**Background**
A rental firm lends walking aids to stroke patients and elderly walkers through clinics and home-care services. It needs a passive hip walking-assist exoskeleton, worn over clothes, that stores work as the thigh swings back and helps to lift the leg again. Units change wearers every few weeks, get dropped, and are cleaned between rentals. The firm doesn't want to manage batteries.

**Goals**
- Peak assistance of 3.6 N m at each hip on the strongest setting, adjustable by hand to 2.6 N m or less.
- No push on the thighs when the wearer sits in a chair.
- Free hip movement of 110 degrees forward, 30 back and 40 out to the side.
- Fits waists of 780 to 980 mm. Leg length adjusts over at least 70 mm without tools, and the setting holds against a 50 N pull.
- A leg part that is let go while the wearer stands must stay below hip height.
- Belt and straps come off for washing without tools.

**Constraints**
- Complete set: 1.2 kg at most.
- Nothing at the hips may stand more than 65 mm out from the body, so that the wearer fits between chair arms.
- Outdoor use in rain, from -10 to 45 °C. It must survive a 1 m drop and a million strides.
- It must take the loop-faced webbing that the firm stocks, 50 mm wide for belts and 25 mm for straps, and the side-release buckles to match.
- 2,000 sets a year, at a making cost of no more than 250 euros a set.
- The maker is a light-metal and plastics shop that assembles by hand. It has no welding, and the tooling budget covers no mould or die that serves one side only.

# The design

**What the hip and thigh must carry**

The assistance is 3.6 N m about each hip. The cuff sits 400 to 470 mm from the hip axis over the length adjustment, so it pulls on the thigh with at most 3.6 / 0.40 = 9 N. The belt must hold the same torque. With its two fixings about 184 mm apart, each takes 3.6 / 0.184 = 20 N. These are small forces. The hard parts are where the torque acts, a million cycles, and the mass.

**Torque while walking, none in a chair**

A torsion spring on the hip axis is the simplest layout. If it is neutral at 30 degrees forward and gives 3.6 N m at 26 back, its rate is 0.064 N m per degree. At 90 degrees, seated, it would press the thigh down with 3.9 N m, so it loses.

A cam with a compression spring can put the torque where it is wanted. The cam begins to lift a roller 10 degrees behind the plumb thigh, and from 18 degrees it rises at 8 mm per 60 degrees, or 7.64 mm per radian. Half that slope would need about 940 N for the same torque, which is too much for small hip bearings.

The spring has 3.2 mm wire, 16 mm mean diameter and eight active coils, which gives about 32 N/mm. It is 58.5 mm long when free. At 26 degrees back, with the knob fully in, it is pressed 15.6 mm: 499 N x 7.64 mm = 3.81 N m. The plunger rubs on its guide with 173 N there. At a friction of 0.1 that takes off 17 N, which leaves 482 N x 7.64 mm = 3.68 N m. With the knob out by its 5 mm the spring gives 2.59 N m before friction. The wire works between about 730 and 810 MPa on the firm setting, so it should be shot-peened chrome-silicon; the model names only spring steel so far.

From 10 degrees back to the forward stop the cam is round and the thigh feels no torque.

**A leg that is let go**

The spring is never fully slack, so a cam that rose about the plumb thigh would swing an unhooked leg forward. On the firmest setting it would release 0.5 x 32 x (11² - 7²) = 1.2 J from standing. A second climb of 3 mm between 45 and 85 degrees would take back no more than 0.8 J, and would press with up to 1.3 N m against the leg as the wearer sits down.

So the rise lies wholly behind the plumb thigh. Its 10 degrees of room allow 5 for stance and 5 for belt tilt, an estimate to be checked on wearers. A leg let go with the feet side by side then gets no push, and needs no catch. From 26 degrees back the spring still releases 0.5 x 32 x (15.6² - 14²) = 0.8 J. The help comes only while the thigh is behind the body, so short steps get little of it.

**A metal core inside a plastic pod**

The spring pushes with up to 535 N, and is never slack. Plastic shells that carried this would creep, so a die-cast A380 housing closes the force between the spring's adjuster and the pivot shaft. At 4,000 housings a year, casting also costs less than milling from solid. The PC-ABS shells only cover it; they stay tough in the cold, with 2.2 mm walls and 1.5 degrees of draft.

Pod, arm and cam have no handed shape: each moulding and casting is symmetrical about the pod's neck, and the flat plates turn over. Only brackets and rods differ by side, and neither needs a mould or die of its own.

The hub turns on two 688 bearings 13.5 mm apart. The inner one carries 535 x 8 / 13.5 = 317 N from the spring and about 60 N from the rod's sideways offset, against a static rating of about 590 N. The 8 mm shaft sees 535 N x 8 mm at its root, or about 91 MPa round its 4 mm bore.

The cam is case-hardened 16MnCr5 and the roller 100Cr6, since contact pressure reaches about 1,000 MPa where the track's rise ends. The plunger is phosphor bronze, because the cam also pushes it sideways against its aluminium guide with 173 N at peak torque.

**Getting the pull to the middle of the thigh**

A straight rod beside the leg is lighter, but 9 N acting 90 mm off the thigh's middle would twist the cuff round the leg. The rod therefore bends inward and runs down in front of the thigh, where it also stays clear of chair arms. The offset moment goes into the rod and its bearings instead.

The rod is 42CrMo4 tube, 6 mm across with a 1.5 mm wall. Its ground journal has a section modulus of 19.3 mm³, so even the full 3.6 N m would give only 186 MPa. A solid rod would weigh about 89 g instead of 67 g.

The rod turns in two bushes in a socket on the arm, so the leg can swing sideways. Its bends are made on a bender, and the stop on its end is pinned, since the shop can't weld.

**Setting the leg length by hand**

A clamp screw needs a tool, and a row of holes would weaken a 6 mm tube. A knurled collar closes a polyurethane collet on the rod, which slides over 80 mm in an aluminium sleeve. At a friction of 0.3 the collet must press with 50 / 0.3 = 167 N to hold. The glass-filled nylon cuff rocks 20 degrees each way on a cross pin, and its strap hangs on a stud.

**A belt that comes off for washing**

Pods sewn to the belt would go into the wash with it. Instead, each pod's bracket has two moulded clips that hook over the belt. The webbing sits in an eye that is open behind, slips out past two toes, and lets the pod lift off. The thigh strap unhooks and draws out of its slot.

The bracket is one laser-cut 5052 plate with rolled arms. Strength doesn't set its thickness; the screw heads do. Countersunk M4 heads go 2.2 mm deep, so they would need a 3 mm plate, and about 65 g more a set. With button heads it is 2 mm. Those behind the pod lie in the cushion's holes, 2.8 mm short of its face. Four windows save more mass there.

**Bought parts**

Buckles, strap sliders, bearings, bushes, pins, brushes, circlips and screws are bought. There are no cables or hoses.

**Building and servicing a pod**

1. The roller and plunger go into the housing, then the bumpers and shaft.
2. Hub, cam and arm are lowered as one unit at 45 degrees forward, where the cam is low.
3. Spring, shim ring, adjuster and circlip follow from the neck; then the shells and the knob. A hand press pushes the adjuster in against about 100 N until its thread catches, and holds it when a pod is taken apart.
4. The pod is screwed to its bracket from behind. The clips are screwed on from outside.
5. The leg goes on last, with a pilot and one M4 screw, so a bent rod can be changed without opening the pod.

**Check against the brief**

- Strongest assistance, 3.6 N m: not shown yet. The sum gives 3.81 N m before friction and 3.68 N m after it. Only about 5% may be lost in all, so friction and the springs' spread are to be measured on the first pods.
- Lightest setting, 2.6 N m or less: too close to call, at 2.59 N m before friction and about 2.50 N m after it. The spring's tolerance must be worked out from both settings. The knob's 5 mm take off 5 x 32 x 7.64 = 1,220 N mm. With the thigh plumb the knob turns against up to 448 N, which takes about 1.0 N m at a friction of 0.1; whether weak hands manage that is to be tested.
- No push when seated: met. The pelvis usually rolls back in a chair, but the cam is round all the way from 10 degrees back to the forward stop, so that brings no torque.
- Movement: met back (35 degrees against 30). The forward stop lies at 125, but at 110 the rod's front bend stands above the belt, hardly further forward than its front, and may touch the belly. The rod turns 70 degrees outward, estimated as 50 at the thigh. Both are to be tested on wearers.
- Waist, 780 to 980 mm: met, about 700 to 1,100 mm.
- Leg length, at least 70 mm: met, 80 mm. The 50 N hold is to be tested.
- Released leg: missed with a foot set back; met with the feet side by side, where the spring gives no push. About 0.3 J lifts the leg until the rod's front bend is level with the hip axis, and from 26 degrees back the spring releases 0.8 J. So a standing wearer must put the feet side by side before the strap is opened, and should hold the cuff, or sit, when taking it off. Advice won't protect a carer kneeling in front; what will is still to be worked out.
- Washing without tools: met.
- Mass, 1.2 kg: missed, at an estimated 1.27 kg. The brackets, housings and rods weigh the most. The 70 g too many are over a quarter of what housings and rods weigh, more than they can yield, so plungers and clips must be lightened too; whether that is enough is still open.
- Stand-out, 65 mm: met, 56 mm from the pad's inner face at the hip to the knob's ribs.
- Temperature and rain: to be tested. The pod isn't watertight. A brush and a baffle keep splash off the cam, and the hub's bearings must be ordered with seals, which the model doesn't name yet.
- 1 m drop and a million strides: to be tested.
- Stocked webbing and buckles: met for the webbing, with 51 mm eyes for the 50 mm belt and 27 mm slots for the 25 mm strap, and for the belt's buckle. The thigh strap closes with a hook and stud, so the 25 mm buckles have no place in the model; whether the firm needs them there is to be asked.
- No one-sided moulds or dies, and no welding: met.
- 250 euros at 2,000 sets a year: not costed; parts, tooling and assembly must be priced before release. The shared left and right pieces, the cast housing and the laser-cut plates serve it.

In the model that follows, housings, rods, plungers and clips aren't lightened yet, and nothing holds back a leg that is let go with the foot behind. No set should reach a wearer until that is solved, as a loose leg can hit someone. Could you accept a first series above 1.2 kg?

design.py (build123d, millimetres) builds the pieces and their assembly, and ends with product, the parts list, where each made piece names the folder of its shop programs. Part 1 of 3:

FILE: design.py
"""Passive hip walking-assist exoskeleton: a padded belt, two cam-and-spring pods and two telescopic thigh rods with cuffs."""

from bisect import bisect
from functools import cache
from itertools import accumulate
from math import asin, atan2, cos, degrees, hypot, pi, radians, sin, tan

from build123d import *


LEFT, RIGHT = SIDES = (-1, 1)
HIP_Z = 466.6  # hip axis above the foot of the left sleeve
BELT_TILT = 10  # the belt sits lower in front
POD_TILT = 42  # the neck points up and back
STRIDE = {LEFT: 0, RIGHT: 22.5}  # thigh forward of plumb
CUFF_TILT = {LEFT: 10, RIGHT: 5}
LENGTH_SET = 55  # how far the rods are drawn out
KNOB_SET = 1.5  # how far the left knob is screwed in

# Ranges
FLEXION, EXTENSION = 125, 35  # both stops lie beyond a hip's own range
ABDUCTION = 70  # of the rod; the thigh is then 50 degrees out, beyond a hip's own range
ADDUCTION = 40
LENGTH_TRAVEL = 80
CUFF_SWIVEL = 20
KNOB_TRAVEL = 5

# Belt: the plan is that of its outer face, heights are above the hip axis
BELT_HALF = 148
BELT_SIDE_R, BELT_FRONT_R, BELT_BACK_R = 125, 48, 68
CLIP_ANGLE = 40  # how far the belt has turned at each clip
CLIP_FLAT = 30  # straight length under a clip
WEBBING_W, WEBBING_T, WEBBING_Z = 50, 1.5, 69
TAPE_T, TAPE_MARGIN = 1, 2  # low-profile hook tape, which grips the loop face of webbing and straps
BELT_TAPE_ANGLE = 27  # degrees of each tail that carry it
TAIL_END = 27  # degrees past the hip at which each tail ends; each takes in 55 or lets out 150, for waists of 700 to 1100
BAND_W, BAND_T = 62, 1.5
PAD_W, PAD_T, PAD_Z = 82, 6, 64
PAD_CORNER = 6
PAD_END_W, PAD_END_Y = 56, 45  # ahead of the front clips the pad is narrower, and runs on to the buckle
PAD_TAPER_L, PAD_TAPER_R = 22, 12

# Side-release buckle for 50 mm webbing
BUCKLE_W, BUCKLE_H, BUCKLE_L = 57, 10, 78
BUCKLE_SOCKET, BUCKLE_SLOT, BUCKLE_BAR = 51, 4.6, 5
BUCKLE_WALL, BUCKLE_RING = 1.8, 9
BUCKLE_LOOP_R = 2.8  # inside of the webbing's turn round a bar

# Belt clip
CLIP_W, CLIP_WALL, CLIP_LEG = 22, 2.5, 3.5
CLIP_TIP, CLIP_TIP_R, CLIP_TIP_ANGLE = 11, 7, 30  # how far the inner leg's tongue stands below the pad, its round nose and its flanks
CLIP_SQUEEZE, CLIP_DRAFT = 0.8, 0.6  # on the foam, and degrees each way from its middle
CLIP_SLOT_W, CLIP_SLOT_T = 51, 4.6  # open eye for both plies of the 50 mm webbing and the tape between them
CLIP_TOE_T, CLIP_TOES, CLIP_TOE_R = 2, (8, 3), 0.8  # lower and upper, behind the webbing's edges
CLIP_SCREWS = (75.5, 61.5)
CLIP_SEAT, CLIP_BOSS_D, CLIP_INSERT_D = 6.5, 10, 5

# Bracket: half of its flat outline as (along, up, corner radius)
BRACKET_T, BRACKET_BEND_R = 2, 45
BRACKET_OUTLINE = [(30, 43, 70), (90, 84, 40), (119, 84, 11), (119, 52.5, 11), (95, 52.5, 22), (68, 24, 60), (27, -46, 16)]
DRIVER_HOLE = 4.5  # behind each cover screw
BRACKET_WINDOWS = [((0, 22), 20), ((0, -22), 20), ((22, 0), 20), ((-24, 0), 14)]  # they lighten it between pod and cushion
CUSHION_D, CUSHION_T, CUSHION_HOLE = 74, 5, 9.5

# Pod: x runs along the neck from the hip axis, z outward from the bracket
POD_AXIS = 17  # height of the neck's axis and of the seam
POD_WALL = 2.2
POD_ROWS = [  # x, half width, height over the seam, fullness of the cover, fullness of the base
    (0, 42, 17, 4, 6), (4, 42, 17, 4, 6), (9, 42, 17, 4, 6), (16, 42, 17, 4, 6), (24, 41.5, 17, 4, 6), (32, 40.5, 17, 3.9, 5.7), (39, 38.7, 17, 3.7, 5.2),
    (46, 35.5, 16.9, 3.4, 4.5), (52, 31, 16.7, 3.1, 3.7), (57, 25.8, 16.4, 2.7, 3), (62, 20.8, 16, 2.4, 2.5), (67, 17.4, 15.7, 2.15, 2.15),
    (72, 15.7, 15.5, 2, 2), (77, 15.4, 15.4, 2, 2), (82, 15.4, 15.4, 2, 2)]
POD_BELLY = 0.09  # the base is this much deeper than the cover, and cut flat
POD_DRAFT, SHUT_OFF = 1.5, 3.5  # degrees on walls, and where steel meets steel
COVER_SCREWS = [(32, 25), (32, -25), (43, 19), (43, -19)]
TONGUE_T, TONGUE_H, TONGUE_PLAY = 1, 1.9, 0.1
ARM_SLOT_END, ARM_SLOT_PLAY = 16.5, 0.6
BAFFLE_T, BAFFLE_GAP, BAFFLE_DRAFT = 1.6, 28, 1  # wall round the cam, open so many degrees each side of the guide
BRUSH_R, BRUSH_T, BRUSH_H = 39, 1, 13  # strip brush that closes the arm's slot
BRUSH_LAP, BRUSH_RUN_ON = 1, 2  # past the slot's floor and ends
WELL_D, WELL_WALL, WELL_FLOOR = 6.4, 1.4, 2
COVER_BOSS_D, COVER_BOSS_H = 7, 13.3
KEEPER_T, KEEPER_GAP = 1.2, 0.5  # rib over the roller's pin
CORD_D, CORD_ROOM, CORD_SEAT_D = 2, 1.5, 21.5  # O-ring that presses the base on the bracket
KNOB_D, KNOB_L, KNOB_WALL, KNOB_TOP = 35, 15, 1.3, 2
KNOB_RIBS, KNOB_RIB_H, KNOB_RIB_W = 48, 0.5, 1.3
KNOB_FACE = 95.5  # from the hip axis, fully backed off
KNOB_HUB_D, KNOB_FLOOR, KNOB_WELL_D = 12, 2.5, 8.2
CAP_D, CAP_T = 29, 0.5  # over the knob's screw

# Housing
PLATE_T, PLATE_RIB_H, PLATE_RIB_W, PLATE_RIB_Y = 3, 2.8, 3.4, 7.4
LOW_FEET, HIGH_FEET = [(-18, 14), (-18, -14)], [(20, 18), (20, -18)]
FOOT_D, FOOT_H, BOSS_TOP, HIGH_BOSS_TOP = 8.4, 2.5, 7, 11
SHAFT_BOSS_D, BOSS_STOCK = 16, 0.4
FLATS_SLOT_W, FLATS_SLOT_L, FLATS_SLOT_R = 12.2, 27, 5.5  # between the ribs, for the shaft's flats
STOP_Y, STOP_L, STOP_W, STOP_CORNER, STOP_LIP, STOP_DRAFT = 27, 11.4, 7.7, 1.2, 0.6, 2  # blocks that end the arm's swing
STOP_WEB = (6.5, 5)
GUIDE_D, GUIDE_WALL, GUIDE_START, SADDLE_END, GUIDE_END = 20, 2, 16.5, 29, 88
NECK_D, NECK_START = 26, 66
ADJUSTER_THREAD, ADJUSTER_PITCH, THREAD_START = 22, 1, 72
CIRCLIP_AT, CIRCLIP_BORE, CIRCLIP_GROOVE, CIRCLIP_SLOT = 85, 22.1, 23, 1.1  # DIN 472 22 x 1
CAM_SLOT_W, CAM_SLOT_END, CAM_SLOT_R = 7, 24.5, 22
KEY_SLOT_W, KEY_SLOT_END = 4.2, 33
CORING_L, CORING_W, CORING_H, CORING_AT = 7.5, 3.5, 5.5, (22.7, 8.4)
DIE_DRAFT, LEAD_IN = 3, 0.4

# Cam, follower and spring
CAM_BASE_R, CAM_SLOPE, CAM_T = 14.5, 8 / 60, 5  # the slope is in mm per degree
CAM_RISE, CAM_BLEND = (14, 30), 8  # degrees behind the plumb thigh at which the rise begins and ends, each in the middle of a blend
CAM_TAIL = 0.9  # share of the slope that is kept past the rise, so that the torque peaks before it
CAM_LOWERED = 45  # degrees forward at which the cam goes into the pod
CAM_OVERRUN, CAM_NOSE_R, CAM_EAR_R = 5, 4, 5
HUB_D, HUB_L, HUB_Z, HUB_BORE = 20, 18.5, 9, 14
HUB_PLAY, HUB_COLLAR_D, HUB_COLLAR_T = 0.04, 23, 1.5  # in arm and cam, and the cam's shoulder
HUB_SEAT_D, HUB_SEAT_LIMITS = 15.99, [-0.005, 0.01]  # a light press for the outer rings, no tighter than 16 M6
HUB_RELIEF = 0.1  # under one outer ring, so that the end screw can't preload the bearings
BEARING_D, BEARING_OUTER, BEARING_W, BEARING_RACE = 8, 16, 5, 10.6  # bearing 688
SHAFT_SEAT_D, SHAFT_SEAT_L, SHAFT_SEAT_PLAY, SHAFT_FOOT_THREAD_L = 8, 6.5, 0.04, 8.5
SHAFT_FLANGE_D, SHAFT_FLANGE_T, SHAFT_PLAY, SHAFT_SHORT, SHAFT_THREAD, SHAFT_THREAD_L = 15, 1.5, 0.01, 0.4, 5, 9
SHAFT_FLATS = 12  # across the flange
SPACER_D, SPACER_BORE = 10.4, 8.1
ROLLER_D, ROLLER_W, ROLLER_BORE, ROLLER_EDGE = 12, 8.4, 7.99, 0.3  # 8 N6 for the needle bearing
NEEDLE_CUP_D, NEEDLE_CUP_L, NEEDLE_CUP_WALL, NEEDLE_D, NEEDLES = 8, 8, 0.5, 1.5, 8  # needle bearing HK0408
DOWEL_D, DOWEL_BORE, DOWEL_L = 4, 3.97, 20
PLUNGER_PLAY, PLUNGER_NOSE, PLUNGER_SEAT, PLUNGER_VENT = 0.08, 4, 8.5, 2
FORK_W, FORK_END, ROLLER_PIN_FOOT = 8.7, 6.5, -8
SPIGOT_D, SPIGOT_L = 12.5, 4
SPRING_WIRE, SPRING_OUTER, SPRING_COILS, SPRING_FREE = 3.2, 19.2, 8, 58.5
THRUST_D, THRUST_OUTER, THRUST_T = 13, 19, 0.5  # shim ring DIN 988
ADJUSTER_L, STEM_D, STEM_L, STEM_PRESS, STEM_THREAD_L = 6, 8, 5, 0.08, 7
BUMPER_D, BUMPER_PROUD, BUMPER_SQUEEZE = 6, 0.5, 0.4

# Arm and rod socket, as seen from the left with the thigh plumb
ARM_T, ARM_HOLE_EDGE = 3, 0.6
ARM_CORNER, ARM_REACH, ARM_HEEL = 9, 44, (0, -44.5)
ARM_ROOT_R, ARM_LUG_AT, ARM_LUG_R = 14, 32, 3  # the two flanks that meet the stops
ARM_NECK_W, ARM_NECK_ROOT, ARM_BLEND = 13, (-19, -43), 3
ARM_SCREW_R, ARM_SCREW_STEP = 16.5, 40
ARM_WINDOW_D, ARM_WINDOW = 15, (-4, -29.5)  # inside the brush
SOCKET_AT, SOCKET_SLOPE = (-36.5, -69.5), 20  # centre of its rear end
SOCKET_L, SOCKET_W, SOCKET_T, SOCKET_EDGE = 37, 16, 14.5, 1
SOCKET_AXIS, SOCKET_BORE, SOCKET_SEAT_END, SOCKET_MOUTH, SOCKET_LEAD = 8, 6.3, 11.5, 27.3, 30
BUSH_D, BUSH_L = 8, 6  # wrapped bushes 6 x 8 x 6, in 8 H7
PILOT_D, PILOT_L, PILOT_PLAY, SOCKET_SCREW_AT, SOCKET_THREAD_L = 8, 2.7, 0.09, -2, 8.5
ROD_STOP_D, ROD_STOP_L, ROD_STOP_BORE, ROD_STOP_REACH, ROD_STOP_ROOT, ROD_STOP_EDGE = 9, 8, 6, 6.8, 1.1, 0.6
ROD_PIN_D, ROD_PIN_BORE, ROD_PIN_L, ROD_PIN_AT, ROD_PIN_REACH = 3, 2.98, 10, 6, 5.7  # the pin lies wholly within the rod stop
POCKETS, POCKET_CORNER = [(8.9, 14, SOCKET_AXIS), (8.3, 11, 13)], 1.6  # length, width and depth for the rod stop's lug and hub

# Rod
ROD_D, ROD_BEND_R = 6, 35
ROD_WALL = 1.5
JOURNAL_D, JOURNAL_L, ROD_NICKEL = 5.95, 26, 0.01
ROD_START, ROD_FIRST = 2.5, 69  # end and first corner, from the socket's rear centre
ROD_SECOND, ROD_SECOND_LEAN = 116, 28  # as seen from the side
ROD_THIRD_LEAN = 18.5
THIGH_Y = 88
CUFF_AT = 260  # cuff pin from the second corner
ROD_THREAD_L = 8

# Sleeve: z runs up the rod from the cuff pin
SLEEVE_D, SLEEVE_BORE, SLEEVE_FOOT = 12, 8, 24
SLEEVE_PITCH, SLEEVE_THREAD_L, SLEEVE_EDGE = 1, 11, 0.7
GUIDE_BUSH_D, GUIDE_BUSH_BORE, GUIDE_BUSH_L, GUIDE_BUSH_FLOOR, GUIDE_BUSH_EDGE = 7.7, 6.1, 14.5, 2, 0.2
COLLAR_D, COLLAR_L, COLLAR_NOSE_D, COLLAR_NOSE_L = 17, 14, 10.5, 6
COLLAR_GRIP, COLLAR_THREAD_L, COLLAR_POCKET, COLLAR_BORE = 8, 10, 11.5, 6.5
COLLET_D, COLLET_TIP_D, COLLET_CONE, COLLET_SLIT, COLLET_SQUEEZE = 8.8, 7.5, 4, 2, 0.1
COLLET_FOOT_D, COLLET_FOOT_T = 10.6, 1.5
COLLET_TAIL_D, COLLET_TAIL_BORE, COLLET_TAIL_L = 7.9, 6.5, 3.5  # in the sleeve's mouth
COLLET_BARB_D, COLLET_BARB_LAND, COLLET_END_PLAY = 8.7, 0.4, 0.1
SLEEVE_GROOVE_D, SLEEVE_GROOVE_W = 8.8, 2  # for that barb

# Cuff: x runs from the cuff pin toward the thigh
CUFF_OFFSET, CUFF_T, CUFF_FLAT, CUFF_BEND_R, CUFF_CORNER = 13.5, 3, 13, 10, 8
WING_ANGLE, WING_L, WING_BAR = 32, 28, 5
LUG_REACH, LUG_H, LUG_CORNER = 11.5, 24, 3
LUG_T, LUG_PLAY, LUG_BORE = 3.2, 0.2, 4.2
STRAP_W, STRAP_T, STRAP_SLOT_L, STRAP_SLOT_W = 25, 1.5, 27, 4
RING_X, RING_Y, RING_R = 93, 14, 60  # the strap's two arcs round the thigh
TAB_ANGLE, STRAP_TAIL_ANGLE, STRAP_TAIL = 66, 155, 6
PATCH_T, PATCH_RUN = 0.6, 26  # the oval that stiffens the tab, and how far it runs on toward the cuff
LAYER_GAP = 0.1  # between two plies of the strap
THIGH_PAD_W, THIGH_PAD_T, THIGH_PAD_ANGLES, THIGH_PAD_END = 36, 4, (56, 142), 10
SLIDER_BAR, SLIDER_PITCH, SLIDER_DROP, SLIDER_RAIL = 3, 8, 2.5, 2.5
STUD_AT, STUD_HEAD_D, STUD_HEAD_T, STUD_NECK_D, STUD_NECK_L = 16, 10, 1.8, 5.5, 2.8
STUD_SHANK_D, STUD_HOLE, STUD_SET_D, STUD_SET_T = 4, 4.1, 6.5, 1
HOOK_T, HOOK_NOSE_R, HOOK_W, HOOK_BAR, HOOK_BAR_AT = 2.5, 9, 35, 5.5, 26
KEYHOLE_AT, KEYHOLE_PLAY = 10, 0.4
FINGER_T, FINGER_SLIT, FINGER_BARB, FINGER_BARB_AT = 2, 1, 0.7, 2

# Screws: clearance holes, and head diameter and height
CLEAR = {3: 3.4, 4: 4.5}
PITCH = {4: 0.7, 5: 0.8}
HEX_KEY = {4: 2.5, 5: 3}
BUTTON_HEAD = {4: (7.6, 2.2), 5: (9.5, 2.75)}
PAN_HEAD = (5.6, 2.4)
WASHER_D, WASHER_BORE, WASHER_T = 10, 5.3, 1
INSERT_L = {3: 4, 4: 5}

BOTTOM = (Align.CENTER, Align.CENTER, Align.MIN)
TOP = (Align.CENTER, Align.CENTER, Align.MAX)


def polar(r, angle, about=(0, 0)):
    return (about[0] + r * cos(radians(angle)), about[1] + r * sin(radians(angle)))


def cam_lift(flexion):
    """The follower's lift with the thigh so far forward: none until it is well behind plumb, then an even rise and a gentler tail, with parabolic blends."""

    def ramp(a):
        return min(max(a + CAM_BLEND / 2, 0), CAM_BLEND) ** 2 / (2 * CAM_BLEND) + max(a - CAM_BLEND / 2, 0)

    start, end = CAM_RISE
    return CAM_SLOPE * (ramp(-start - flexion) - (1 - CAM_TAIL) * ramp(-end - flexion))


# Sizes that follow from those above
SIDE_ARC = (0, BELT_HALF - BELT_SIDE_R)
CLIP_AT = polar(CLIP_FLAT / 2, -CLIP_ANGLE, polar(BELT_SIDE_R, 90 - CLIP_ANGLE, SIDE_ARC))
FLAT_END = polar(CLIP_FLAT / 2, -CLIP_ANGLE, CLIP_AT)
FRONT_ARC, BACK_ARC = (polar(-r, 90 - CLIP_ANGLE, FLAT_END) for r in (BELT_FRONT_R, BELT_BACK_R))
LINING_AT = CLIP_SLOT_T + CLIP_TOE_T
TAIL_T = WEBBING_T + TAPE_T
BUCKLE_X = -(FRONT_ARC[0] + BELT_FRONT_R - (WEBBING_T + TAIL_T) / 2)
POD_Y = BELT_HALF + CUSHION_T + BRACKET_T
CLIP_FACE = polar(CLIP_SEAT, 90 - CLIP_ANGLE, CLIP_AT)
BRACKET_ARM = (POD_Y - BRACKET_T - CLIP_FACE[1]) / sin(radians(CLIP_ANGLE))
BRACKET_FLAT = CLIP_FACE[0] - BRACKET_ARM * cos(radians(CLIP_ANGLE)) - BRACKET_BEND_R * tan(radians(CLIP_ANGLE / 2))
BRACKET_BEND_L = radians(CLIP_ANGLE) * (BRACKET_BEND_R + BRACKET_T / 2)
PLATE_TOP = FOOT_H + PLATE_T
FEET = LOW_FEET + HIGH_FEET
POD_SCREWS = [*FEET, (0, 0)]
PLUNGER_TRAVEL = cam_lift(-EXTENSION)
SPACER_L = HUB_L - 2 * BEARING_W
SHAFT_SHOULDER = HUB_Z - BOSS_TOP
SHAFT_END = SHAFT_SHOULDER + HUB_L - SHAFT_SHORT
ARM_Z = POD_AXIS - CAM_T / 2 - ARM_T
ARM_ROOT = POD_TILT + (FLEXION - EXTENSION) / 2 - 180  # puts the arm's swing evenly about the pod's axis
ARM_SCREWS = [polar(ARM_SCREW_R, ARM_ROOT + k * ARM_SCREW_STEP) for k in (-1, 0, 1)]
ARM_FAN = 90 - (FLEXION + EXTENSION) / 2  # at each end of the swing a flank stands square to the pod's axis
STOP_TOP = ARM_Z + ARM_T
STOP_X = ARM_ROOT_R + BUMPER_PROUD + STOP_W / 2
BRUSH_Z = ARM_Z - ARM_SLOT_PLAY - BRUSH_LAP
BUMPER_L = STOP_TOP - PLATE_TOP
BUMPERS = [(ARM_ROOT_R + BUMPER_D / 2, way * STOP_Y) for way in (1, -1)]
ROLLER_AT = {s: CAM_BASE_R + ROLLER_D / 2 + cam_lift(STRIDE[s]) for s in SIDES}
KNOB_IN = {s: KNOB_SET + ROLLER_AT[LEFT] - ROLLER_AT[s] for s in SIDES}  # keeps both springs at one length
SPRING_FITTED = CIRCLIP_AT - KNOB_SET - ADJUSTER_L - THRUST_T - ROLLER_AT[LEFT] - PLUNGER_SEAT
SOCKET_SPAN = SOCKET_L - SOCKET_W
SOCKET_FRONT = SOCKET_L - SOCKET_W / 2
ROD_Y = POD_Y + ARM_Z + ARM_T + SOCKET_AXIS
ROD_STOP_LUG = 180 - ABDUCTION - ADDUCTION  # degrees
ROD_PIN_TURN = (ABDUCTION - ADDUCTION) / 2
GUIDE_BUSH_TIP = GUIDE_BUSH_FLOOR + BUTTON_HEAD[4][1]
ROD_END_Z = DOWEL_D / 2 + GUIDE_BUSH_TIP + LENGTH_SET
SLEEVE_TOP = ROD_END_Z - LENGTH_SET + LENGTH_TRAVEL + GUIDE_BUSH_L + COLLET_TAIL_L
COLLET_NECK = COLLAR_POCKET - COLLAR_GRIP + 1
CUFF_H = 2 * (CUFF_OFFSET * cos(radians(CUFF_SWIVEL)) - SLEEVE_D / 2) / sin(radians(CUFF_SWIVEL))  # its edges end the swivel
WING_ROOT = (CUFF_OFFSET + CUFF_T / 2, CUFF_FLAT)
WING_BAR_AT = polar(WING_L - WING_BAR / 2, 90 - WING_ANGLE, WING_ROOT)
STUD_PLACE = polar(CUFF_T / 2, 180 - WING_ANGLE, polar(STUD_AT, 90 - WING_ANGLE, WING_ROOT))
STRAP_PLY = STRAP_T + LAYER_GAP
TAB_R = RING_R + STRAP_T + TAPE_T
SLIDER_X = RING_X + RING_R + SLIDER_DROP


def tangents(circles):
    """The headings of the straights that join circles (x, y, r) in turn. r > 0 is passed anticlockwise, r < 0 clockwise, 0 is a point."""
    return [degrees(atan2(b[1] - a[1], b[0] - a[0]) - asin((b[2] - a[2]) / hypot(b[0] - a[0], b[1] - a[1]))) for a, b in zip(circles, circles[1:])]


def turn(circle, before, after):
    """Degrees through which a course turns on a circle."""
    return (after - before) % 360 if circle[2] > 0 else -((before - after) % 360)


def course(circles, offset=0):
    """The straights and arcs round circles, so far to the left of the course."""

    def on(circle, heading):
        return polar(circle[2] - offset, heading - 90, circle)

    headings = tangents(circles)
    edges = [Edge.make_line(on(a, h), on(b, h)) for a, b, h in zip(circles, circles[1:], headings)]
    for k, (circle, a, b) in enumerate(zip(circles[1:], headings, headings[1:])):
        edges.insert(2 * k + 1, Edge.make_three_point_arc(on(circle, a), on(circle, a + turn(circle, a, b) / 2), on(circle, b)))
    return edges


def wrapped(circles):
    """The face inside a closed course round circles."""
    return Face(Wire(course(circles + circles[:2])[:-1]))


def ribbon(circles, thickness):
    """The section of a strip that follows a course."""
    left, right = course(circles, thickness / 2), course(circles, -thickness / 2)
    return Face(Wire([*left, *right, Edge.make_line(left[0] @ 0, right[0] @ 0), Edge.make_line(left[-1] @ 1, right[-1] @ 1)]))


def strip(circles, thickness, width, corners=(0, 0)):
    """Webbing or foam that stands on edge along a course, with the corners of its two ends rounded."""
    with BuildPart() as part:
        extrude(ribbon(circles, thickness), amount=width / 2, both=True)
        for end, radius in zip((circles[0], circles[-1]), corners):
            if radius:
                fillet([part.edges().sort_by_distance((*end[:2], way * width / 2))[0] for way in (-1, 1)], radius)
    return part.part


def mirrored(circles):
    """The same course on the other side of the x axis, run backward."""
    return [(x, -y, r) for x, y, r in reversed(circles)]


def along_arc(centre, r, angle, run):
    """A point of a course: so far anticlockwise along the tangent from a place on a circle."""
    return (*polar(run, angle + 90, polar(r, angle, centre)), 0)


# Waist


def belt_side(depth):
    """The back, side and front arcs of the belt's right half, so far inside the webbing's face. Under the front clip this lies deeper by the tail."""
    side = (TAIL_T / 2 / sin(radians(CLIP_ANGLE)), SIDE_ARC[1] - TAIL_T / 2 / cos(radians(CLIP_ANGLE)))
    return [(*BACK_ARC, BELT_BACK_R - depth), (*side, BELT_SIDE_R - depth), (-FRONT_ARC[0], FRONT_ARC[1], BELT_FRONT_R - TAIL_T - depth)]


def webbing_course():
    """From each bar of the buckle the webbing folds back on itself, to a tail that sets the waist size."""
    _, side, front = belt_side(WEBBING_T / 2 - TAIL_T)
    tail = [(*polar(2 * WEBBING_T, -TAIL_END, polar(side[2], 90 - TAIL_END, side)), 0), side, front]
    bar = (BUCKLE_X, BUCKLE_L / 2 - BUCKLE_BAR + 0.5, BUCKLE_LOOP_R + WEBBING_T / 2)
    half = [*tail, bar, *[(x, y, -r) for x, y, r in reversed(belt_side(WEBBING_T / 2))]]
    return half + mirrored(half)


def lining_course(depth, front):
    """Band and pad run behind the clips' eyes, so far inside the band's face, and meet the webbing at the back, where they are sewn to it."""
    back = (BACK_ARC[0], BACK_ARC[1] - (LINING_AT - WEBBING_T) / cos(radians(CLIP_ANGLE)), BELT_BACK_R - WEBBING_T - depth)
    r = BELT_FRONT_R - LINING_AT - depth
    centre = (-FRONT_ARC[0], FRONT_ARC[1])
    end = [(*centre, r), (centre[0] - r, PAD_END_Y, 0)] if front else [along_arc(centre, r, 90 + CLIP_ANGLE, 0)]
    half = [back, (*SIDE_ARC, BELT_SIDE_R - LINING_AT - depth), *end]
    return mirrored(half) + half


def belt_tape_course():
    """Under the end of the right tail."""
    *centre, r = side = belt_side(-TAPE_T / 2)[1]
    start = 91 - TAIL_END
    return [along_arc(centre, r, start, -TAPE_MARGIN), side, along_arc(centre, r, start + BELT_TAPE_ANGLE, TAPE_MARGIN)]


WEBBING = (webbing_course(), WEBBING_T, WEBBING_W)
BELT_TAPE = (belt_tape_course(), TAPE_T, WEBBING_W - 2 * TAPE_MARGIN)
BAND = (lining_course(BAND_T / 2, front=False), BAND_T, BAND_W, (PAD_CORNER, PAD_CORNER))
PAD = (lining_course(BAND_T + PAD_T / 2, front=True), PAD_T, PAD_W)
PAD_EDGES = [(way * PAD_W / 2, WEBBING_Z - PAD_Z + way * PAD_END_W / 2) for way in (-1, 1)]  # lower and upper, behind and ahead of the taper


def make_belt_webbing():
    return strip(*WEBBING)


def make_belt_tape():
    return strip(*BELT_TAPE)


def make_belt_band():
    return strip(*BAND)


def make_waist_pad():
    """Tapers on the flat under each front clip."""
    blank, (x, y), far = strip(*PAD), CLIP_AT, 3 * CLIP_FLAT
    flat = Plane((-x, y, 0), x_dir=polar(1, 180 + CLIP_ANGLE), z_dir=polar(1, 90 + CLIP_ANGLE))
    with BuildPart() as offcuts:
        for wide, narrow in PAD_EDGES:
            with BuildSketch(flat):
                with BuildLine():
                    FilletPolyline((-CLIP_FLAT, wide), (-PAD_TAPER_L / 2, wide), (PAD_TAPER_L / 2, narrow), (far, narrow), radius=PAD_TAPER_R)
                    Polyline((far, narrow), (far, 2 * wide), (-CLIP_FLAT, 2 * wide), (-CLIP_FLAT, wide))
                make_face()
            extrude(amount=BELT_FRONT_R, both=True)
        mirror(about=Plane.XZ)
    with BuildPart() as pad:
        add(blank)
        add(offcuts.part, mode=Mode.SUBTRACT)
        fillet([pad.edges().sort_by_distance((*end[:2], z))[0] for end in (PAD[0][0], PAD[0][-1]) for _, z in PAD_EDGES], PAD_CORNER)
    return pad.part


def make_buckle_socket():
    deep = BUCKLE_SOCKET - 1.6 * BUCKLE_BAR - BUCKLE_SLOT
    bay = deep - BUCKLE_RING
    with BuildPart() as socket:
        with BuildSketch():
            with Locations((-BUCKLE_SOCKET / 2, 0)):
                RectangleRounded(BUCKLE_SOCKET, BUCKLE_W, 0.1 * BUCKLE_W)
            with Locations(*[(-BUCKLE_RING - 0.45 * bay, way * BUCKLE_W * 0.62) for way in (-1, 1)]):
                Ellipse(0.42 * bay, 0.27 * BUCKLE_W, mode=Mode.SUBTRACT)  # bays where fingers reach the prongs
        extrude(amount=BUCKLE_H)
        with BuildSketch(Plane.XZ):
            Polygon((0, 0), (0, BUCKLE_H), (-deep * 0.7, BUCKLE_H), (-BUCKLE_SOCKET, 0.72 * BUCKLE_H), (-BUCKLE_SOCKET, 0.28 * BUCKLE_H), (-deep * 0.7, 0), align=None)
        extrude(amount=BUCKLE_W, both=True, mode=Mode.INTERSECT)
        fillet(socket.faces().sort_by(Axis.Z)[-1].edges() + socket.faces().sort_by(Axis.Z)[0].edges(), 0.06 * BUCKLE_H)
        with Locations((-deep / 2, 0, BUCKLE_H / 2)):
            Box(deep, 0.84 * BUCKLE_W, BUCKLE_H - 2 * BUCKLE_WALL, mode=Mode.SUBTRACT)
        with Locations((-BUCKLE_RING - 0.43 * bay, 0, BUCKLE_H / 2)):
            Box(0.86 * bay, BUCKLE_W + 1, BUCKLE_H - 2 * BUCKLE_WALL, mode=Mode.SUBTRACT)
        with Locations((-BUCKLE_SOCKET + BUCKLE_BAR + BUCKLE_SLOT / 2, 0)):
            Box(BUCKLE_SLOT, WEBBING_W + 1, 3 * BUCKLE_H, mode=Mode.SUBTRACT)
    return socket.part


def make_buckle_plug():
    tip, base = BUCKLE_SOCKET - 1.6 * BUCKLE_BAR - BUCKLE_SLOT - 1, BUCKLE_L - BUCKLE_SOCKET
    arm, thick, catch, middle = 0.42 * BUCKLE_W - 0.2, 0.09 * BUCKLE_W, -BUCKLE_RING - 0.2, -(BUCKLE_RING + tip) / 2
    with BuildPart() as plug:
        with BuildSketch(Plane.XY.offset(BUCKLE_WALL + 0.2)):
            with BuildLine():  # a prong, with its shoulder behind the socket's mouth
                Polyline((1, arm - thick), (1, arm), (catch, arm), (catch, BUCKLE_W / 2))
                Spline((catch, BUCKLE_W / 2), (middle, 0.47 * BUCKLE_W), (-tip, 0.24 * BUCKLE_W))
                Polyline((-tip, 0.24 * BUCKLE_W), (-tip, 0.17 * BUCKLE_W), (middle, arm - thick), (1, arm - thick))
            make_face()
            mirror(about=Plane.XZ)
            with Locations((1 - tip * 0.42, 0)):
                Rectangle(tip * 0.84, 0.12 * BUCKLE_W)
        extrude(amount=BUCKLE_H - 2 * BUCKLE_WALL - 0.4, dir=(0, 0, 1))
        with BuildSketch(Plane.XZ):
            Polygon((0.1, 0), (0.1, BUCKLE_H), (0.2 * base, BUCKLE_H), (base, 0.7 * BUCKLE_H), (base, 0.3 * BUCKLE_H), (0.2 * base, 0), align=None)
        extrude(amount=BUCKLE_W / 2, both=True)
        fillet(plug.edges().group_by(Axis.X)[-1].filter_by(Axis.Z), 0.1 * BUCKLE_W)
        with Locations(*[(base - BUCKLE_BAR - BUCKLE_SLOT / 2 - k * (BUCKLE_BAR + BUCKLE_SLOT), 0) for k in (0, 1)]):
            Box(BUCKLE_SLOT, WEBBING_W + 1, 3 * BUCKLE_H, mode=Mode.SUBTRACT)
    return plug.part


def make_belt_clip():
    """Hooks over the belt: the inner leg pinches band and pad, and the webbing takes the spring's reaction on its edges, in an eye that is open behind.
    It slips out past the two toes, so that the pod lifts off and the tails can be peeled and set. x is outward from the belt's face, y is up."""
    top, tip, inner, stock = PAD_Z + PAD_W / 2, PAD_Z - PAD_W / 2 - CLIP_TIP, CLIP_SQUEEZE - LINING_AT - BAND_T - PAD_T, 0.3
    low, high = (WEBBING_Z + way * CLIP_SLOT_W / 2 for way in (-1, 1))
    eye_foot, eye_top, lower_toe, upper_toe = low - CLIP_WALL, high + CLIP_WALL, low + CLIP_TOES[0], high - CLIP_TOES[1]
    corners = [
        (-LINING_AT, eye_foot, 3), (CLIP_LEG + stock, eye_foot, 1.5), (CLIP_LEG + stock, top + CLIP_WALL, 3.5), (inner - CLIP_WALL, top + CLIP_WALL, 3.5),
        (inner - CLIP_WALL, tip - 3, 1), (inner, tip - 3, 1), (inner, top, 1), (0, top, 1), (0, eye_top, 1), (-LINING_AT, eye_top, 3),
        (-LINING_AT, upper_toe, CLIP_TOE_R), (-CLIP_SLOT_T, upper_toe, CLIP_TOE_R), (-CLIP_SLOT_T, high, 0.5), (0, high, 0.5),
        (0, low, 0.5), (-CLIP_SLOT_T, low, 0.5), (-CLIP_SLOT_T, lower_toe, CLIP_TOE_R), (-LINING_AT, lower_toe, CLIP_TOE_R)]
    with BuildPart() as clip:
        with BuildSketch():
            with BuildLine():
                FilletPolyline([c[:2] for c in corners], radius=[c[2] for c in corners], close=True)
            make_face()
        extrude(amount=CLIP_W / 2)
        draft(clip.faces().filter_by(Plane.XY, reverse=True), Plane.XY, CLIP_DRAFT)
        with BuildSketch(Plane.YZ):
            nose = (tip + CLIP_TIP_R, 0, CLIP_TIP_R)
            add(wrapped([nose, *[(*polar(2 * PAD_W, way * CLIP_TIP_ANGLE, nose), CLIP_TIP_R) for way in (-1, 1)]]))
        extrude(amount=CLIP_W, both=True, mode=Mode.INTERSECT)
        mirror(about=Plane.XY)
        split(bisect_by=Plane.YZ.offset(CLIP_LEG), keep=Keep.BOTTOM)
        with Locations(*[Plane.YZ.offset(CLIP_SEAT).shift_origin((CLIP_SEAT, z, 0)) for z in CLIP_SCREWS]):
            Cone(CLIP_BOSS_D / 2 + 0.2, CLIP_BOSS_D / 2, CLIP_SEAT - CLIP_LEG, align=TOP)  # seats for the bracket
            Cylinder(CLIP_INSERT_D / 2, CLIP_SEAT, align=TOP, mode=Mode.SUBTRACT)  # for M4 heat-set inserts
    return clip.part


@cache
def bracket_blank():
    """The Y plate laid flat."""
    corners = BRACKET_OUTLINE + [(-x, y, r) for x, y, r in reversed(BRACKET_OUTLINE)]
    with BuildSketch() as blank:
        with BuildLine():
            FilletPolyline([c[:2] for c in corners], radius=[c[2] for c in corners], close=True)
        make_face()
    return blank.face()


def behind_pod(places):
    """Where places of the left pod lie on its bracket, as (x, z)."""
    return [polar(v, POD_TILT - BELT_TILT + 90, polar(u, POD_TILT - BELT_TILT)) for u, v in places]


def bracket_holes():
    """The left bracket's screw holes, each as a plane on its mouth: five for the pod inside, two for each clip outside."""
    pod = [Plane((x, BRACKET_T, z), z_dir=(0, 1, 0)) for x, z in behind_pod(POD_SCREWS)]
    (x, y), (nx, ny) = polar(BRACKET_T, 90 - CLIP_ANGLE, CLIP_FACE), polar(1, 90 - CLIP_ANGLE)
    return pod + [Plane((way * x, POD_Y - y, z), z_dir=(way * nx, -ny, 0)) for way in (-1, 1) for z in CLIP_SCREWS]


def driver_holes():
    """A driver reaches the cover's screws through these; their heads are too wide to drop out."""
    return [Plane((x, 0, z), z_dir=(0, -1, 0)) for x, z in behind_pod(COVER_SCREWS)]


def bracket_windows():
    """Each as (x, z, diameter)."""
    return [(*behind_pod([at])[0], d) for at, d in BRACKET_WINDOWS]


@cache
def make_left_bracket():
    """The outer face of the flat middle lies on y = 0, and both arms are rolled in toward the belt."""
    blank, roll = bracket_blank(), Axis((BRACKET_FLAT, BRACKET_T + BRACKET_BEND_R, 0), (0, 0, 1))

    def flat(start, end):
        return Plane.XZ * (blank & Face.make_rect(end - start, 400).moved(Pos((start + end) / 2, 0))).face()

    def across(share):
        s = BRACKET_FLAT + share * BRACKET_BEND_L
        span = (blank & Edge.make_line((s, -200), (s, 200))).edge()
        return Face.make_rect(3 * BRACKET_T, span.length, Plane((BRACKET_FLAT, BRACKET_T / 2, span.center().Y), (0, 1, 0), (1, 0, 0))).rotate(roll, share * CLIP_ANGLE)

    middle, arm = flat(0, BRACKET_FLAT), flat(BRACKET_FLAT + BRACKET_BEND_L, 200).moved(Pos(-BRACKET_BEND_L, 0)).rotate(roll, CLIP_ANGLE)
    edges = Solid.make_loft([across(k / 8).outer_wire() for k in range(9)])
    with BuildPart() as bracket:
        with BuildSketch(Plane.YZ.offset(BRACKET_FLAT)):
            Rectangle(BRACKET_T, 400, align=(Align.MIN, Align.CENTER))
        revolve(axis=roll, revolution_arc=CLIP_ANGLE)
        add(edges, mode=Mode.INTERSECT)
        extrude(middle, amount=BRACKET_T, dir=(0, 1, 0))
        extrude(arm, amount=BRACKET_T, dir=polar(1, 90 + CLIP_ANGLE))
        mirror(about=Plane.YZ)
        with Locations(*bracket_holes()):
            Cylinder(CLEAR[4] / 2, BRACKET_T + 1, align=TOP, mode=Mode.SUBTRACT)
        with Locations(*driver_holes()):
            Cylinder(DRIVER_HOLE / 2, 3 * BRACKET_T, align=TOP, mode=Mode.SUBTRACT)
        with BuildSketch(Plane.XZ):
            for x, z, d in bracket_windows():
                with Locations((x, z)):
                    Circle(d / 2)
        extrude(amount=-BRACKET_T, mode=Mode.SUBTRACT)
    return bracket.part


def make_right_bracket():
    left = make_left_bracket()
    with BuildPart() as bracket:
        mirror(left, about=Plane.XZ)
    return bracket.part


def make_hip_cushion():
    with BuildPart() as cushion:
        with BuildSketch():
            Circle(CUSHION_D / 2)
            with Locations(*POD_SCREWS):
                Circle(CUSHION_HOLE / 2, mode=Mode.SUBTRACT)
        extrude(amount=CUSHION_T)
    return cushion.part


# Pod


def pod_section(x, half, high, fullness):
    """Half a superellipse over the seam (under it, if high is negative), leaning in by the draft."""
    lean, steps = tan(radians(POD_DRAFT)) * abs(high), 400
    turns = [k * pi / steps for k in range(steps + 1)]
    rises = [sin(t) ** (2 / fullness) if 0 < k < steps else 0 for k, t in enumerate(turns)]
    fine = [Vector(x, (half - lean * r) * abs(cos(t)) ** (2 / fullness) * (1 if t < pi / 2 else -1), POD_AXIS + high * r) for t, r in zip(turns, rises)]
    run = [0, *accumulate((b - a).length for a, b in zip(fine, fine[1:]))]
    spots = [(bisect(run, s := run[-1] * k / 16) - 1, s) for k in range(1, 16)]
    points = [fine[0], *(fine[i] + (fine[i + 1] - fine[i]) * ((s - run[i]) / (run[i + 1] - run[i])) for i, s in spots), fine[-1]]
    ways = [Vector(0, -lean, way * high).normalized() * (run[-1] / 16) for way in (1, -1)]
    return Edge.make_spline(points, ways, parameters=list(range(17)), scale=False)


@cache
def pod_body(side, inset=0, past=0):
    """The solid form of the cover (side 1) or the base (side -1), so far inside its skin: a round end, lofted on into the neck."""
    curves = []
    for k, (x, half, high, *fullness) in enumerate(POD_ROWS):
        before, after = POD_ROWS[max(k - 1, 0)], POD_ROWS[min(k + 1, len(POD_ROWS) - 1)]
        slope, full = (after[1] - before[1]) / (after[0] - before[0]), fullness[side < 0]
        belly = 1 + POD_BELLY * (side < 0) * min((full - 2) / 2, 1)
        curves.append(pod_section(x + past * (k == len(POD_ROWS) - 1), half - inset * hypot(1, slope), side * (high * belly - inset), full))
    rim = curves[0].trim(0, 0.5)
    quarter = Face(Wire([rim, *Wire.make_polygon([rim @ 1, (0, 0, POD_AXIS), rim @ 0], close=False).edges()]))
    with BuildPart() as body:
        add(Solid.make_loft([Wire([curve, Edge.make_line(curve @ 1, curve @ 0)]) for curve in curves]))
        add(Solid.revolve(quarter, 180, Axis.Z))
        if side < 0:
            split(bisect_by=Plane.XY.offset(inset))
    return body.part


def pod_seam(inset):
    """The pod's outline at the seam from the hip axis to the neck, so far inside its skin."""
    return pod_body(1, inset, 1).faces().filter_by(Plane.XY).sort_by(SortBy.AREA)[-1]


def neck_end(side):
    """The drafted plane on which a shell's neck ends."""
    return Plane((POD_ROWS[-1][0] - 0.3, 0, POD_AXIS), z_dir=(-1, 0, -side * tan(radians(SHUT_OFF))))


def slot_course(r):
    """Round the pod's end at a radius, and on past both ends of the arm's slot."""
    return [(ARM_SLOT_END + BRUSH_RUN_ON, r, 0), (0, 0, r), (ARM_SLOT_END + BRUSH_RUN_ON, -r, 0)]


@cache
def make_pod_cover():
    skin, room = pod_body(1), pod_body(1, POD_WALL, 1)
    tongue = pod_seam(POD_WALL - TONGUE_T - 0.05) - pod_seam(POD_WALL - 0.05)
    with BuildPart() as cover:
        add(skin)
        add(room, mode=Mode.SUBTRACT)
        extrude(tongue.faces(), amount=TONGUE_H, dir=(0, 0, -1))
        with BuildSketch(Plane.YZ):  # round the end it runs on as a lip over the arm's slot
            with Locations((POD_ROWS[0][1] - POD_WALL + 0.05, POD_AXIS)):
                Rectangle(TONGUE_T, TONGUE_H, align=(Align.MIN, Align.MAX))
        revolve(axis=Axis.Z, revolution_arc=180)
        split(bisect_by=neck_end(1))
        with Locations(*[(x, y, POD_AXIS) for x, y in COVER_SCREWS]):
            bosses = Cone(COVER_BOSS_D / 2, COVER_BOSS_D / 2 + 0.25, POD_AXIS, align=BOTTOM, mode=Mode.PRIVATE)
        with BuildSketch(Plane.XY.offset(POD_AXIS + ROLLER_PIN_FOOT + DOWEL_L + KEEPER_GAP)):
            with Locations(((GUIDE_START + KEY_SLOT_END) / 2, 0)):
                SlotOverall(KEY_SLOT_END - GUIDE_START, KEEPER_T)
        keeper = extrude(amount=POD_AXIS / 2, taper=-1, mode=Mode.PRIVATE)
        with BuildSketch(Plane.XY.offset(POD_AXIS)):  # the brush is stuck on this land
            lean = (BRUSH_Z + BRUSH_H - POD_AXIS) * tan(radians(BAFFLE_DRAFT))
            add(ribbon(slot_course(BRUSH_R + lean + POD_WALL), 2 * POD_WALL))
        land = extrude(amount=POD_AXIS / 2, taper=-BAFFLE_DRAFT, mode=Mode.PRIVATE)
        with BuildSketch(Plane.XZ.rotated((0, 0, BAFFLE_GAP))):  # comes down to the arm: it keeps splash off the cam, and the bumpers in their seats
            with Locations((hypot(*BUMPERS[0]), 2 * POD_AXIS)):
                Trapezoid(BAFFLE_T, POD_AXIS + TONGUE_H, 90 - BAFFLE_DRAFT, rotation=180, align=(Align.CENTER, Align.MIN))
        baffle = revolve(axis=Axis.Z, revolution_arc=360 - 2 * BAFFLE_GAP, mode=Mode.PRIVATE)
        add([rib & pod_body(1, POD_WALL / 2) for rib in (bosses, keeper, land, baffle)])
        add(baffle.split(Plane.XY.offset(POD_AXIS + 1), Keep.BOTTOM))
        with Locations(*[(x, y, POD_AXIS) for x, y in COVER_SCREWS]):
            Cone(2.02, 1.97, INSERT_L[3] + 1, align=BOTTOM, mode=Mode.SUBTRACT)  # for M3 heat-set inserts
            Cone(1.9, 1.7, COVER_BOSS_H, align=BOTTOM, mode=Mode.SUBTRACT)
    return cover.part


def arm_slot():
    """The side view of the opening through which the arm swings."""
    floor = ARM_Z - ARM_SLOT_PLAY
    return Face(Wire.make_polygon([(-70, 0, floor), (ARM_SLOT_END, 0, floor), (ARM_SLOT_END + 1, 0, POD_AXIS + 1), (-70, 0, POD_AXIS + 1)]))


@cache
def make_pod_base():
    skin, room, rebate = pod_body(-1), pod_body(-1, POD_WALL, 1), pod_seam(POD_WALL - TONGUE_T - 0.05 - TONGUE_PLAY)
    with BuildPart() as base:
        add(skin)
        add(room, mode=Mode.SUBTRACT)
        extrude(rebate, amount=TONGUE_H + 2 * TONGUE_PLAY, dir=(0, 0, -1), mode=Mode.SUBTRACT)
        split(bisect_by=neck_end(-1))
        extrude(arm_slot(), amount=60, both=True, mode=Mode.SUBTRACT)
        with Locations(*[(x, y, POD_AXIS) for x, y in COVER_SCREWS]):
            wells = Cone(WELL_D / 2 + WELL_WALL + 0.3, WELL_D / 2 + WELL_WALL, POD_AXIS, align=TOP, mode=Mode.PRIVATE)
        add(wells & pod_body(-1, POD_WALL / 2))
        with Locations(*[(x, y, POD_AXIS - WELL_FLOOR) for x, y in COVER_SCREWS]):
            Cone(WELL_D / 2 + 0.3, WELL_D / 2, POD_AXIS, align=TOP, mode=Mode.SUBTRACT)
            Cylinder(CLEAR[3] / 2, WELL_FLOOR, align=BOTTOM, mode=Mode.SUBTRACT)
        with Locations(*FEET):  # the housing's feet stand on the bracket through these
            Cylinder(FOOT_D / 2 + 0.4, POD_WALL, align=BOTTOM, mode=Mode.SUBTRACT)
        Cylinder(SHAFT_BOSS_D / 2 + 0.25, POD_WALL, align=BOTTOM, mode=Mode.SUBTRACT)
        with Locations((0, 0, FOOT_H - CORD_ROOM)):
            Cylinder(CORD_SEAT_D / 2, CORD_ROOM, align=BOTTOM, mode=Mode.SUBTRACT)
    return base.part

@cache
def make_knob():
    """z runs along the neck from the adjuster's shoulder. Its ceiling ends the inward travel on the housing's neck."""
    top, root = KNOB_FACE - CIRCLIP_AT, KNOB_D / 2 - KNOB_RIB_H + 0.2
    skirt, face, lean = top - KNOB_L, top - CAP_T, 0.2
    ceiling, seat, bore, hub, well, recess = face - KNOB_TOP, STEM_L + KNOB_FLOOR, (STEM_D - STEM_PRESS) / 2, KNOB_HUB_D / 2, KNOB_WELL_D / 2, CAP_D / 2 + 0.15
    with BuildPart() as rib:
        with BuildSketch(Plane.XZ):
            Polygon((root - 0.6, skirt), (root + KNOB_RIB_H, skirt), (root + KNOB_RIB_H - lean, top - 3), (root - 0.6, top - 1.6), align=None)
        extrude(amount=KNOB_RIB_W, both=True)
        with BuildSketch(Plane.XY.offset(skirt)):
            Polygon((root - 1, -0.7 * KNOB_RIB_W), (root + 0.6, -0.25 * KNOB_RIB_W), (root + 0.6, 0.25 * KNOB_RIB_W), (root - 1, 0.7 * KNOB_RIB_W), align=None)
        extrude(amount=KNOB_L, taper=0.6, mode=Mode.INTERSECT)
    with BuildPart() as knob:
        with BuildSketch(Plane.XZ) as half:
            Polygon((recess, top), (recess, face), (well + 0.1, face), (well, seat), (CLEAR[4] / 2, seat), (CLEAR[4] / 2, STEM_L), (bore, STEM_L), (bore, LEAD_IN),
                    (bore + LEAD_IN, 0), (hub - 0.15, 0), (hub, ceiling), (root - KNOB_WALL - lean, ceiling), (root - KNOB_WALL, skirt),
                    (root, skirt), (root - lean, top), align=None)
            fillet(half.vertices().sort_by_distance((root, top))[0], 1.8)
            fillet([half.vertices().sort_by_distance((r, ceiling))[0] for r in (hub, root - KNOB_WALL)], 0.5)
        revolve(axis=Axis.Z)
        with PolarLocations(0, KNOB_RIBS):
            add(rib.part)
    return knob.part


def make_knob_cap():
    with BuildPart() as cap:
        Cylinder(CAP_D / 2, CAP_T, align=BOTTOM)
    return cap.part


def saddle_front():
    return Plane((GUIDE_START, 0, PLATE_TOP), z_dir=(1, 0, -tan(radians(POD_DRAFT))))


def saddle_back():
    """The drafted plane on which the housing's saddle ends."""
    return Plane((SADDLE_END, 0, FOOT_H), z_dir=(-1, 0, tan(radians(DIE_DRAFT))))


@cache
def housing_blank():
    """The die casting without its bores: a ribbed plate on five feet, two stop blocks, a saddle, and the spring guide."""
    outer, slope, foot = GUIDE_D / 2 + GUIDE_WALL, tan(radians(DIE_DRAFT)), FOOT_D / 2
    stop_corners = [(STOP_X + way * (STOP_W / 2 - STOP_CORNER), STOP_Y + STOP_L / 2 - STOP_CORNER, STOP_CORNER + 0.5) for way in (1, -1)]
    half = [(SADDLE_END, outer, 3), *stop_corners, (*FEET[0], foot + 1.5)]
    with BuildPart() as housing:
        extrude(wrapped(half + mirrored(half)).moved(Pos(0, 0, FOOT_H)), amount=PLATE_T, dir=(0, 0, 1), taper=DIE_DRAFT)
        skirt = outer + (POD_AXIS - PLATE_TOP + 1) * slope
        with BuildSketch(Plane.YZ.offset(GUIDE_START - 1)):
            add(wrapped([(0, POD_AXIS, outer), (-skirt + 0.5, PLATE_TOP - 1, 0.5), (skirt - 0.5, PLATE_TOP - 1, 0.5)]))
        saddle = extrude(amount=SADDLE_END, mode=Mode.PRIVATE)
        add(saddle.split(saddle_front()))
        split(bisect_by=saddle_back())
        with BuildSketch(Plane.XY.offset(POD_AXIS)):
            Polygon((SADDLE_END - 1, 0), (GUIDE_END, 0), (GUIDE_END, NECK_D / 2), (NECK_START + 3, NECK_D / 2), (NECK_START, outer), (SADDLE_END - 1, outer), align=None)
        revolve(axis=Axis((0, 0, POD_AXIS), (1, 0, 0)))
        with BuildSketch(Plane.XY.offset(PLATE_TOP)):
            with Locations(*[((GUIDE_START + 2 - SHAFT_BOSS_D / 2) / 2, way * PLATE_RIB_Y) for way in (-1, 1)]):
                SlotOverall(GUIDE_START + 2 + SHAFT_BOSS_D / 2, PLATE_RIB_W)
        extrude(amount=PLATE_RIB_H, taper=DIE_DRAFT)
        for places, radius, top in ((LOW_FEET, foot, BOSS_TOP), (HIGH_FEET, foot, HIGH_BOSS_TOP), ([(0, 0)], SHAFT_BOSS_D / 2, BOSS_TOP + BOSS_STOCK)):
            with Locations(*[(x, y, PLATE_TOP) for x, y in places]):
                Cone(radius, radius - 0.2, top - PLATE_TOP, align=BOTTOM)
        for x, y in BUMPERS:  # a block, with a keyhole for the bumper; under a hard push the arm lands on the metal
            with BuildSketch(Plane.XY.offset(PLATE_TOP)) as block:
                with Locations((STOP_X, y)):
                    RectangleRounded(STOP_W, STOP_L, STOP_CORNER)
                with Locations((x, y)):
                    Circle((BUMPER_D - BUMPER_SQUEEZE) / 2, mode=Mode.SUBTRACT)
                fillet(block.vertices().sort_by_distance((x - BUMPER_D / 2, y))[:2], STOP_LIP)
            extrude(amount=BUMPER_L, taper=STOP_DRAFT)
        with BuildSketch(Plane.XY.offset(PLATE_TOP)):  # a web ties each block to its foot
            with Locations(*[(STOP_X, way * (STOP_Y - STOP_L / 2 - STOP_CORNER)) for way in (-1, 1)]):
                RectangleRounded(*STOP_WEB, STOP_CORNER)
        extrude(amount=HIGH_BOSS_TOP - PLATE_TOP, taper=STOP_DRAFT)
        for places, radius in ((FEET, foot), ([(0, 0)], SHAFT_BOSS_D / 2)):
            with Locations(*places):
                Cone(radius - 0.15, radius, FOOT_H, align=BOTTOM)
        with BuildSketch(Plane.XY.offset(FOOT_H)):  # cores out the saddle's thick corners
            with Locations(CORING_AT, (CORING_AT[0], -CORING_AT[1])):
                SlotOverall(CORING_L, CORING_W)
        extrude(amount=CORING_H, taper=2 * DIE_DRAFT, mode=Mode.SUBTRACT)
        with BuildSketch(Plane.XY.offset(FOOT_H)):  # and its floor
            with Locations((CORING_AT[0] - 1, 0)):
                RectangleRounded(CORING_L + 2, CORING_AT[1], CORING_W / 2)
        extrude(amount=PLATE_T - 1, taper=2 * DIE_DRAFT, mode=Mode.SUBTRACT)
    return housing.part


@cache
def make_housing():
    blank = housing_blank()
    with BuildPart() as housing:
        add(blank)
        with BuildSketch(Plane.XY.offset(POD_AXIS)):  # guide bore, M22 x 1 and circlip groove
            thread, mouth, groove = ADJUSTER_THREAD / 2, CIRCLIP_BORE / 2, CIRCLIP_GROOVE / 2
            Polygon((GUIDE_START - 1, 0), (GUIDE_END, 0), (GUIDE_END, mouth + LEAD_IN), (GUIDE_END - LEAD_IN, mouth), (CIRCLIP_AT + CIRCLIP_SLOT, mouth),
                    (CIRCLIP_AT + CIRCLIP_SLOT, groove), (CIRCLIP_AT, groove), (CIRCLIP_AT, thread), (THREAD_START, thread), (THREAD_START, thread - ADJUSTER_PITCH / 2),
                    (THREAD_START - 3, thread - ADJUSTER_PITCH / 2), (THREAD_START - 3, GUIDE_D / 2), (GUIDE_START - 1, GUIDE_D / 2), align=None)
        revolve(axis=Axis((0, 0, POD_AXIS), (1, 0, 0)), mode=Mode.SUBTRACT)
        with Locations((CAM_SLOT_END - CAM_SLOT_R, 0, POD_AXIS)):  # the cam's lobe passes here
            Cylinder(CAM_SLOT_R, CAM_SLOT_W, mode=Mode.SUBTRACT)
        with BuildSketch(Plane.XY.offset(POD_AXIS)):  # the roller's pin runs here, and keeps the plunger from turning
            with Locations((KEY_SLOT_END / 2, 0)):
                SlotOverall(KEY_SLOT_END, KEY_SLOT_W)
        extrude(amount=NECK_D, mode=Mode.SUBTRACT)
        with BuildSketch(Plane.XY.offset(BOSS_TOP)):  # the shaft's flange sits here, and its flats between the ribs
            RectangleRounded(FLATS_SLOT_L, FLATS_SLOT_W, FLATS_SLOT_R)
        extrude(amount=PLATE_RIB_H, mode=Mode.SUBTRACT)
        for places, d, top in ((LOW_FEET, 4, BOSS_TOP), (HIGH_FEET, 4, HIGH_BOSS_TOP), ([(0, 0)], SHAFT_SEAT_D, BOSS_TOP)):
            with Locations(*[(x, y, top) for x, y in places]):
                Cylinder(d / 2, top, align=TOP, mode=Mode.SUBTRACT)
                Cone(d / 2, d / 2 + LEAD_IN, LEAD_IN, align=TOP, mode=Mode.SUBTRACT)
    return housing.part


def turned(outline):
    """A round piece about z from its half section (radius, z)."""
    with BuildPart() as part:
        with BuildSketch(Plane.XZ):
            Polygon(*outline, align=None)
        revolve(axis=Axis.Z)
    return part.part


def ring(bore, outer, length, edge=0):
    with BuildPart() as part:
        with BuildSketch():
            Circle(outer / 2)
            Circle(bore / 2, mode=Mode.SUBTRACT)
        extrude(amount=length)
        if edge:
            chamfer(part.edges().filter_by(GeomType.CIRCLE).group_by(SortBy.RADIUS)[-1], edge)
    return part.part


def shaft_blank():
    flange, seat, journal, step = SHAFT_FLANGE_D / 2, (SHAFT_SEAT_D - SHAFT_SEAT_PLAY) / 2, (BEARING_D - SHAFT_PLAY) / 2, SPACER_D / 2
    thread, core, tapped = SHAFT_THREAD / 2, (SHAFT_THREAD - PITCH[SHAFT_THREAD]) / 2, SHAFT_END - SHAFT_THREAD_L
    hole, foot, foot_tapped = (4 - PITCH[4]) / 2, -SHAFT_SEAT_L, SHAFT_FOOT_THREAD_L - SHAFT_SEAT_L
    return turned([(2, foot), (seat - LEAD_IN, foot), (seat, foot + LEAD_IN), (seat, 0), (flange, 0), (flange, SHAFT_FLANGE_T), (step, SHAFT_FLANGE_T), (step, SHAFT_SHOULDER),
                   (journal, SHAFT_SHOULDER), (journal, SHAFT_END - LEAD_IN), (journal - LEAD_IN, SHAFT_END), (thread, SHAFT_END), (thread, tapped), (core, tapped),
                   (core, tapped - 2), (hole, tapped - 2.3), (hole, foot_tapped), (2, foot_tapped)])


def make_pivot_shaft():
    """Its flange stands on the housing at z = 0, drawn down by an M4 screw through the bracket; M5 at its top. Two flats hold it while both are tightened."""
    blank = shaft_blank()
    with BuildPart() as shaft:
        add(blank)
        Box(2 * SHAFT_FLANGE_D, SHAFT_FLATS, 4 * SHAFT_END, mode=Mode.INTERSECT)
    return shaft.part


def make_bearing_spacer():
    return ring(SPACER_BORE, SPACER_D, SPACER_L)


def make_hub():
    """From its inner end at z = 0: the seat for arm and cam, and the cam's shoulder; a bearing in each end.
    The cam slips on with retaining compound, which leaves the thin bearing seats as they were bored."""
    slip, collar, seat, bore = (HUB_D - HUB_PLAY) / 2, HUB_COLLAR_D / 2, HUB_SEAT_D / 2, HUB_BORE / 2
    high, inner, outer = POD_AXIS + CAM_T / 2 - HUB_Z, BEARING_W + HUB_RELIEF, HUB_L - BEARING_W
    return turned([(seat + LEAD_IN, 0), (slip - LEAD_IN, 0), (slip, LEAD_IN), (slip, high), (collar, high),
                   (collar, high + HUB_COLLAR_T), (slip, high + HUB_COLLAR_T), (slip, HUB_L - LEAD_IN), (slip - LEAD_IN, HUB_L), (seat + LEAD_IN, HUB_L),
                   (seat, HUB_L - LEAD_IN), (seat, outer), (bore, outer), (bore, inner), (seat, inner), (seat, LEAD_IN)])


@cache
def cam_outline(stock=0):
    """The track is the roller's envelope; behind it three ears take the arm's screws. stock: left on the track for the mill."""

    def track(flexion, inside=-stock):
        pitch, rate = CAM_BASE_R + ROLLER_D / 2 + cam_lift(flexion), (cam_lift(flexion + 0.01) - cam_lift(flexion - 0.01)) / radians(0.02)
        return polar(-ROLLER_D / 2 - inside, POD_TILT + flexion - degrees(atan2(rate, pitch)), polar(pitch, POD_TILT + flexion))

    first, last, dwell, nose = -EXTENSION - CAM_OVERRUN, 0, CAM_BASE_R + stock, CAM_NOSE_R + stock
    straights = course([(0, 0, dwell), *[(*at, CAM_EAR_R) for at in ARM_SCREWS], (*track(first, CAM_NOSE_R), nose)])
    with BuildSketch() as outline:
        with BuildLine():
            Spline([track(f) for f in range(first, last + 1)], tangents=[(Vector(track(f)) - Vector(track(f, 1))).rotate(Axis.Z, 90) for f in (first, last)])
            ThreePointArc(track(last), polar(dwell, POD_TILT + FLEXION), straights[0] @ 0)
            add(straights)
            RadiusArc(straights[-1] @ 1, track(first), -nose)
        make_face()
    return outline.face()


@cache
def make_cam():
    """A flat plate, bonded on the hub by one face for the left side, and by the other for the right."""
    outline = cam_outline()
    with BuildPart() as cam:
        extrude(outline, amount=CAM_T / 2, both=True)
        Hole(HUB_D / 2)
        chamfer([wire.edge() for face in cam.faces().filter_by(Plane.XY) for wire in face.inner_wires()], LEAD_IN)
        with Locations(*ARM_SCREWS):
            Hole(2)  # M4
    return cam.part
